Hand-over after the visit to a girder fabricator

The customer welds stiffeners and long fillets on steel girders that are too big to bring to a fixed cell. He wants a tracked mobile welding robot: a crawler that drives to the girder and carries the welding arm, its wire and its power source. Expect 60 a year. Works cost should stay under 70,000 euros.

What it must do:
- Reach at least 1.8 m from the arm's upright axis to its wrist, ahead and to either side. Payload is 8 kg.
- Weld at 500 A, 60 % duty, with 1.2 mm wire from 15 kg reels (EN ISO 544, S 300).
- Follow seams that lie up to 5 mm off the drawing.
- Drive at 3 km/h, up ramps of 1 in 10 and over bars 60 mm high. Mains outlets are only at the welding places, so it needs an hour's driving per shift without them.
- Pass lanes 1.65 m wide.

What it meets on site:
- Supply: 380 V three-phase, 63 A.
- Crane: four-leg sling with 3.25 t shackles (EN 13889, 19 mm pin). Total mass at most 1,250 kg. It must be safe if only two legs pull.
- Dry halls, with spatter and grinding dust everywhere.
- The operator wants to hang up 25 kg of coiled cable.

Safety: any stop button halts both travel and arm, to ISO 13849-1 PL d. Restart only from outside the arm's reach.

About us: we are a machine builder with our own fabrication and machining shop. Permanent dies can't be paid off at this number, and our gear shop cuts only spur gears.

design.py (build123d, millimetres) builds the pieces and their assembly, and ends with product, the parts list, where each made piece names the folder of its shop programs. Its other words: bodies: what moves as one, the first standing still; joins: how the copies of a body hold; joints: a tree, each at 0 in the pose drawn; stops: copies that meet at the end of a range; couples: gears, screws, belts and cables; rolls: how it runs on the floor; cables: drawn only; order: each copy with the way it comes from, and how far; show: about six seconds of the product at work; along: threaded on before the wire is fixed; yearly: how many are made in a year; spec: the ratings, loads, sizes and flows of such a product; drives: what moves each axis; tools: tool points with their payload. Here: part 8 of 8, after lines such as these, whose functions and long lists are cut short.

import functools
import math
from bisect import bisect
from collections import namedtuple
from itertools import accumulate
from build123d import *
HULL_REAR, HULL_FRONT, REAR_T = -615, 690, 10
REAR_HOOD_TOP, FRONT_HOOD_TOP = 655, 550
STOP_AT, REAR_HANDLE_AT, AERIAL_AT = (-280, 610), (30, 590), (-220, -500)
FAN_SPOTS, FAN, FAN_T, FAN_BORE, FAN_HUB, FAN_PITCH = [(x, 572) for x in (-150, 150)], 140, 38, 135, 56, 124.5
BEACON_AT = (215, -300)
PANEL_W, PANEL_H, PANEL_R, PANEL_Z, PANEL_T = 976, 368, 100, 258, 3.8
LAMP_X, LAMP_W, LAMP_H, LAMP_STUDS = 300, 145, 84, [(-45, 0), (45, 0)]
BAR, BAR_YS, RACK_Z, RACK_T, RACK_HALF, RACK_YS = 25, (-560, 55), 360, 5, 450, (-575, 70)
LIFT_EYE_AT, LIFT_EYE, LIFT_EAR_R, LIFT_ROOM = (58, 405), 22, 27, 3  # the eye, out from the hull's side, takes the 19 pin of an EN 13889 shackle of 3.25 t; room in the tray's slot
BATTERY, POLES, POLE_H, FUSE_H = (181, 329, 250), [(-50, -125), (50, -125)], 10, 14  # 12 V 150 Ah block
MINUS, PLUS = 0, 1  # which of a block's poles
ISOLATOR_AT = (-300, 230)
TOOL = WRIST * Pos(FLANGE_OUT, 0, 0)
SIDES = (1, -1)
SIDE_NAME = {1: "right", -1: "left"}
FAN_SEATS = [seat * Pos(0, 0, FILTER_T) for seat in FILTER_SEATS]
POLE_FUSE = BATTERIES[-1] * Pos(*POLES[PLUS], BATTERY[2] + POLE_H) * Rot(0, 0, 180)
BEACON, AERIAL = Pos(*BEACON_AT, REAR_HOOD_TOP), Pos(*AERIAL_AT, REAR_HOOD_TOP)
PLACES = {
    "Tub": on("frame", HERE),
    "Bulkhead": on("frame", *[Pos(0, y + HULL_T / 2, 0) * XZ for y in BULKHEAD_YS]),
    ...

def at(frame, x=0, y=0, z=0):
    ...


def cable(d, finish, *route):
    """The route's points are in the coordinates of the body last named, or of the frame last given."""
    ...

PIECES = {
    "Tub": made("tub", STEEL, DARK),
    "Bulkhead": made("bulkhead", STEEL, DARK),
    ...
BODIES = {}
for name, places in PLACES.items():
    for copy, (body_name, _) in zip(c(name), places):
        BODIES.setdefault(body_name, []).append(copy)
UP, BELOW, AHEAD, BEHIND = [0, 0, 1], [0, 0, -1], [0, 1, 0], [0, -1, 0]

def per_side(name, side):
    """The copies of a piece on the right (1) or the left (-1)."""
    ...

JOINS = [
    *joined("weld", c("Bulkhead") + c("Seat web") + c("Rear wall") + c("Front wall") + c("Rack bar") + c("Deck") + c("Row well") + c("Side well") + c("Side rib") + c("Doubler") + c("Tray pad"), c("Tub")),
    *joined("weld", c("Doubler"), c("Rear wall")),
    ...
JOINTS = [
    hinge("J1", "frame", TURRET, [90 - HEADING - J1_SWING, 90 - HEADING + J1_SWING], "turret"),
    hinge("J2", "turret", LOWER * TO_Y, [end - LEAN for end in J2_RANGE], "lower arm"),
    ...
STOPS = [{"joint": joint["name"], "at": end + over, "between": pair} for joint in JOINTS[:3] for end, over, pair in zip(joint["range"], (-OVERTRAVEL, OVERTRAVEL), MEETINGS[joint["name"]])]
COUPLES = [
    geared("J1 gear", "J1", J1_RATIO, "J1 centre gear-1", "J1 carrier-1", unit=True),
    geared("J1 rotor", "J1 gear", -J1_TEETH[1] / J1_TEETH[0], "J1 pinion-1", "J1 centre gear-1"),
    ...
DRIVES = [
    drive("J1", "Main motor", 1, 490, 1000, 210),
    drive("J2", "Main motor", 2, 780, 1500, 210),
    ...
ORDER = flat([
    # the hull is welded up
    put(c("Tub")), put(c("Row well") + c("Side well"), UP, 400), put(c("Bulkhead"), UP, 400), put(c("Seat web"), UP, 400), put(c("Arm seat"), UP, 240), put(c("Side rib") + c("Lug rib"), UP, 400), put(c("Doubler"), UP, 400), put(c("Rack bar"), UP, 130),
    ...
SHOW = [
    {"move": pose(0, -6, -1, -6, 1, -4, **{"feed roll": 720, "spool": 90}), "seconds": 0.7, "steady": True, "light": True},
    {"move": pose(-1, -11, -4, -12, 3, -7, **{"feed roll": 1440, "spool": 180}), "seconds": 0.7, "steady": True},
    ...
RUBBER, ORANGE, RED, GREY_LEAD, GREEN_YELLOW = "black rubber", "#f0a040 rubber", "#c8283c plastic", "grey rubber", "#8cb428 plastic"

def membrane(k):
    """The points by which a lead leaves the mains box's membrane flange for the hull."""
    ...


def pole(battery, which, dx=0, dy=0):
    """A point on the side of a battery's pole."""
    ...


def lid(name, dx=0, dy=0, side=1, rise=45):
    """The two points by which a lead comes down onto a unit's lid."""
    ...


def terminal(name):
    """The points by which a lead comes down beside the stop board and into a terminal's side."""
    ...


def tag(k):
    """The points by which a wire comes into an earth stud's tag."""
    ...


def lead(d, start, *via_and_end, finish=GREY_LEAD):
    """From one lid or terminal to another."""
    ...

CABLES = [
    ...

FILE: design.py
    cable(7, RED, at(POLE_FUSE, -11, 36, FUSE_H / 2), (-295, 130, 342), (-400, 55, 290), (-415, -230, 285), (-370, -321, 285), (-310, -420, 300), (-220, -549, 312), (-20, -593, 335), (150, -590, 386), (255, -544, 400), (263, -421, 461),
          (280, -289, 523), *lid("Charger", -20, -80)),
    cable(10, RED, (ISOLATOR_AT[0] + 28, -585, ISOLATOR_AT[1]), (-210, -575, 215), (-80, -540, 130), (110, -525, 160), (205, -505, 270), (221, -496, RACK_Z + RACK_T)),
    cable(10, RUBBER, pole(1, MINUS, dy=-1), (-335, -330, 339), (-270, -450, 320), (-150, -500, 250), (-20, -495, 190), (120, -495, 225), (192, -488, 300), (208, -486, RACK_Z + RACK_T)),
    lead(10, lid("Contactor", 22, 0, rise=36), (262, -490, 512), (315, -465, 510), lid("Traction drive", -10, -50, rise=38), finish=RED),
    lead(10, lid("Contactor", 22, -18, rise=36), (264, -512, 511), (328, -490, 508), lid("Traction drive", 4, -76, rise=38), finish=RUBBER),
    lead(10, lid("Contactor", -20, -10), (148, -535, 544), (-283, -508, 570), lid("Traction drive", 0, -50, -1, 60), finish=RED),
    lead(10, lid("Contactor", -2, 0, rise=60), (141, -502, 556), (-280, -483, 545), lid("Traction drive", 10, -24, -1, 66), finish=RUBBER),
    *[cable(20, RUBBER, (s * 265, -337, 440), (s * 256, -337, 390), (s * 255, -337, 362), (s * 249, -336, 335), (s * 225, -337, 306), (s * 187, -347, 293), (s * 129, -385, 301), (s * 85, -467, 269), (s * 59, -478, 196),
            (s * 49, -428, 151), (s * 59, -364, 160), (s * 105, -330, 202), (s * 175, -334, 215), (s * 199, -335, 215)) for s in SIDES],
    lead(7, lid("Charger", -40, -80), (266, -295, 526), (235, -430, 520), lid("Contactor", 0, 18), finish=RUBBER),
    lead(7, lid("Contactor", 0, -18, rise=60), (150, -545, 520), (0, -548, 509), (-213, -530, 498), (-255, -400, 480), (-277, -95, 498), lid("Converter", 20, -20)),
    # 380 V inside the hull
    cable(12, RUBBER, *membrane(2), (-111, -558, 409), (-104, -509, 474), (-85, -455, 512), (-80, -410, 515)),
    cable(8, RUBBER, *membrane(3), (-71, -557, 397), (-25, -553, 397), (98, -568, 401), (230, -560, 410), (262, -490, 413), (241, -374, 471), (296, -203, 536), *lid("Charger", 0, 0)),
    cable(7, GREEN_YELLOW, *membrane(0), (-169, -569, 397), (-198, -567, 396), *tag(1)),
    cable(7, GREEN_YELLOW, *membrane(1), (-128, -557, 416), (-79, -551, 466), (11, -566, 459), (6, -594, 509), (-80, -598, 487), *tag(2)),
    lead(7, tag(3), (-350, 133, 517), (-350, 130, 421), (-335, 112, 330), (-305, 140, 275), tag(4), finish=GREEN_YELLOW),
    # 24 V and signals
    lead(4, lid("Converter", 20, 35), (-280, -100, 520), (-255, -400, 500), (-170, -440, 480), lid("Hood socket", -25, 12)),
    lead(5, lid("Converter", 40, 20), (-259, -45, 465), (-246, -403, 453), (-201, -430, 455), (-8, -434, 439), terminal("supply")),
    lead(5, lid("Converter", -20, -20), (-360, -90, 475), lid("Vision computer", -20, 40)),
    lead(5, lid("Converter", 0, 30), (-260, 30, 470), (250, 20, 465), lid("Network switch", -30, 0)),
    lead(5, lid("Converter", -40, 0), (-400, -120, 493), (-315, -348, 526), lid("Radio receiver", -30, 10)),
    lead(5, lid("Vision computer", 30, 40), (-269, -72, 507), (-202, 3, 489), (260, 0, 482), lid("Network switch", 0, 0)),
    cable(5, GREY_LEAD, *lid("Network switch", 30, 0)[::-1], (335, -25, 485), (275, -62, 500), (235, -70, 500)),
    lead(5, lid("Radio receiver", -6, 10), (-248, -444, 504), lid("Traction drive", 40, 0, -1)),
    lead(5, lid("Radio receiver", 20, -20), (-146, -547, 480), (345, -518, 515), lid("Traction drive", 30, -70)),
    lead(5, lid("Radio receiver", 30, 0), (-120, -545, 490), (10, -560, 465), terminal("radio")),
    cable(5, GREY_LEAD, *lid("Radio receiver", 20, 10, rise=40)[::-1], (-185, -448, 474), (-185, -410, 481)),  # travel enable
    cable(5, GREY_LEAD, *lid("Travel relay", 2, 0, rise=15)[::-1], (-138, -470, 432), (-138, -410, 432)),
    lead(5, terminal("relay"), (102, -550, 491), lid("Safety relay", -10, -30)),
    lead(5, lid("Safety relay", 8, 10, rise=36), (177, -485, 489), lid("Contactor", -14, 16, rise=34)),
    cable(5, GREY_LEAD, *lid("Safety relay", -8, 30, rise=30)[::-1], (142, -445, 488), (142, -410, 492)),
    lead(5, lid("Safety relay", 8, 32), (215, -455, 522), (290, -440, 505), lid("Traction drive", -20, -20)),
    lead(5, lid("Safety relay", -8, -4), (90, -480, 520), (-260, -455, 512), lid("Traction drive", 40, -26, -1)),
    lead(5, terminal("mirror"), (110, -428, 507), (163, -492, 512), lid("Contactor", -26, 4)),
    cable(5, GREY_LEAD, *terminal("pendant")[::-1], (58, -432, 450), (58, -410, 472)),
    lead(5, terminal("reset"), (60, -445, 540), (-170, -465, 540), lid("Radio receiver", 6, -4)),
    lead(5, terminal("stop"), (15, -440, 465), (-45, -465, 475), lid("Hood socket", 5, 12)),
    lead(5, terminal("beacon"), (0, -537, 460), (-35, -495, 475), lid("Hood socket", 25, 12)),
    *[cable(5, GREY_LEAD, *terminal("lamps")[:0:-1], (30 + s * 20, -584, 375), (s * 130, -591, 335), (s * 290, -565, 322), (s * 420, -470, 335), (s * 442, -300, 330), (s * 442, 40, 322), (s * 448, 200, 305), (s * 448, 500, 285),
            (s * 400, 585, 270), (s * 315, 635, 257), (s * LAMP_X, 670, PANEL_Z), (s * LAMP_X, HULL_FRONT, PANEL_Z)) for s in SIDES],
    # The rear hood's leads, like its earth wire and the pendant's lead, have slack for a lift of 300; there they are unplugged.
    cable(4, GREY_LEAD, *lid("Hood socket", -25, -12)[::-1], (-116, -471, 556), (-128, -441, 626), (-220, -440, 610), (-269, -507, 565), (-270, -569, 549), FAN_SEATS[0], (-FAN / 2 - 24, 25, 13), (-FAN / 2, 25, 12)),
    cable(4, GREY_LEAD, *lid("Hood socket", -15, -12)[::-1], (-69, -490, 551), (25, -480, 635), (165, -470, 629), (261, -501, 574), (273, -568, 552), FAN_SEATS[1], (FAN / 2 + 24, 25, 13), (FAN / 2, 25, 12)),
    cable(5, GREY_LEAD, *lid("Hood socket", 5, -12)[::-1], (-51, -512, 582), (-119, -471, 641), (-214, -403, 637), (-289, -396, 619), (-289, -475, 609), (STOP_AT[0], -530, STOP_AT[1]), (STOP_AT[0], HULL_REAR + 48, STOP_AT[1])),
    cable(5, GREY_LEAD, *lid("Hood socket", 25, -12)[::-1], (-30, -502, 591), (60, -440, 625), (230, -425, 605), (290, -350, 570), (290, -270, 580), (250, -285, 622), (222, -298, 632), (*BEACON_AT, REAR_HOOD_TOP)),
    cable(5, RUBBER, *lid("Radio receiver", -28, -20)[::-1], (-268, -546, 502), (-339, -493, 548), (-341, -375, 557), (-265, -364, 547), (-236, -473, 576), AERIAL, (0, 0, -36), (0, 0, -14)),
]

product = {
    "name": "Tracked mobile welding robot",
    "yearly": 60,
    "pieces": PIECES,
    "bodies": BODIES,
    "joins": JOINS,
    "joints": JOINTS,
    "stops": STOPS,
    "couples": COUPLES,
    "drives": DRIVES,
    "rolls": {"along": AHEAD, "wheels": [[f"{SIDE_NAME[s]} sprocket", *per_side("Sprocket", s)] for s in SIDES]},  # it rolls on the tracks that these drive
    "tools": [{"on": "Tool flange-1", "at": at(TOOL), "payload_kg": 8}],
    "cables": CABLES,
    "order": ORDER,
    "show": SHOW,
    "spec": {"grams": 1_100_000, "volts": 380, "loads": [
        {"on": "Hoop-1", "newtons": 250, "way": BELOW}, {"on": "Right tray floor-1", "newtons": 300, "way": BELOW},  # a coil of cable on the post, tools in a tray
        *[{"on": copy, "newtons": 12_000, "way": UP, "at": at(place, *LIFT_EYE_AT)} for copy, (_, place) in zip(per_side("Lifting lug", 1), PLACES["Lifting lug"])]]},  # a sling's leg at a lug's rating
}
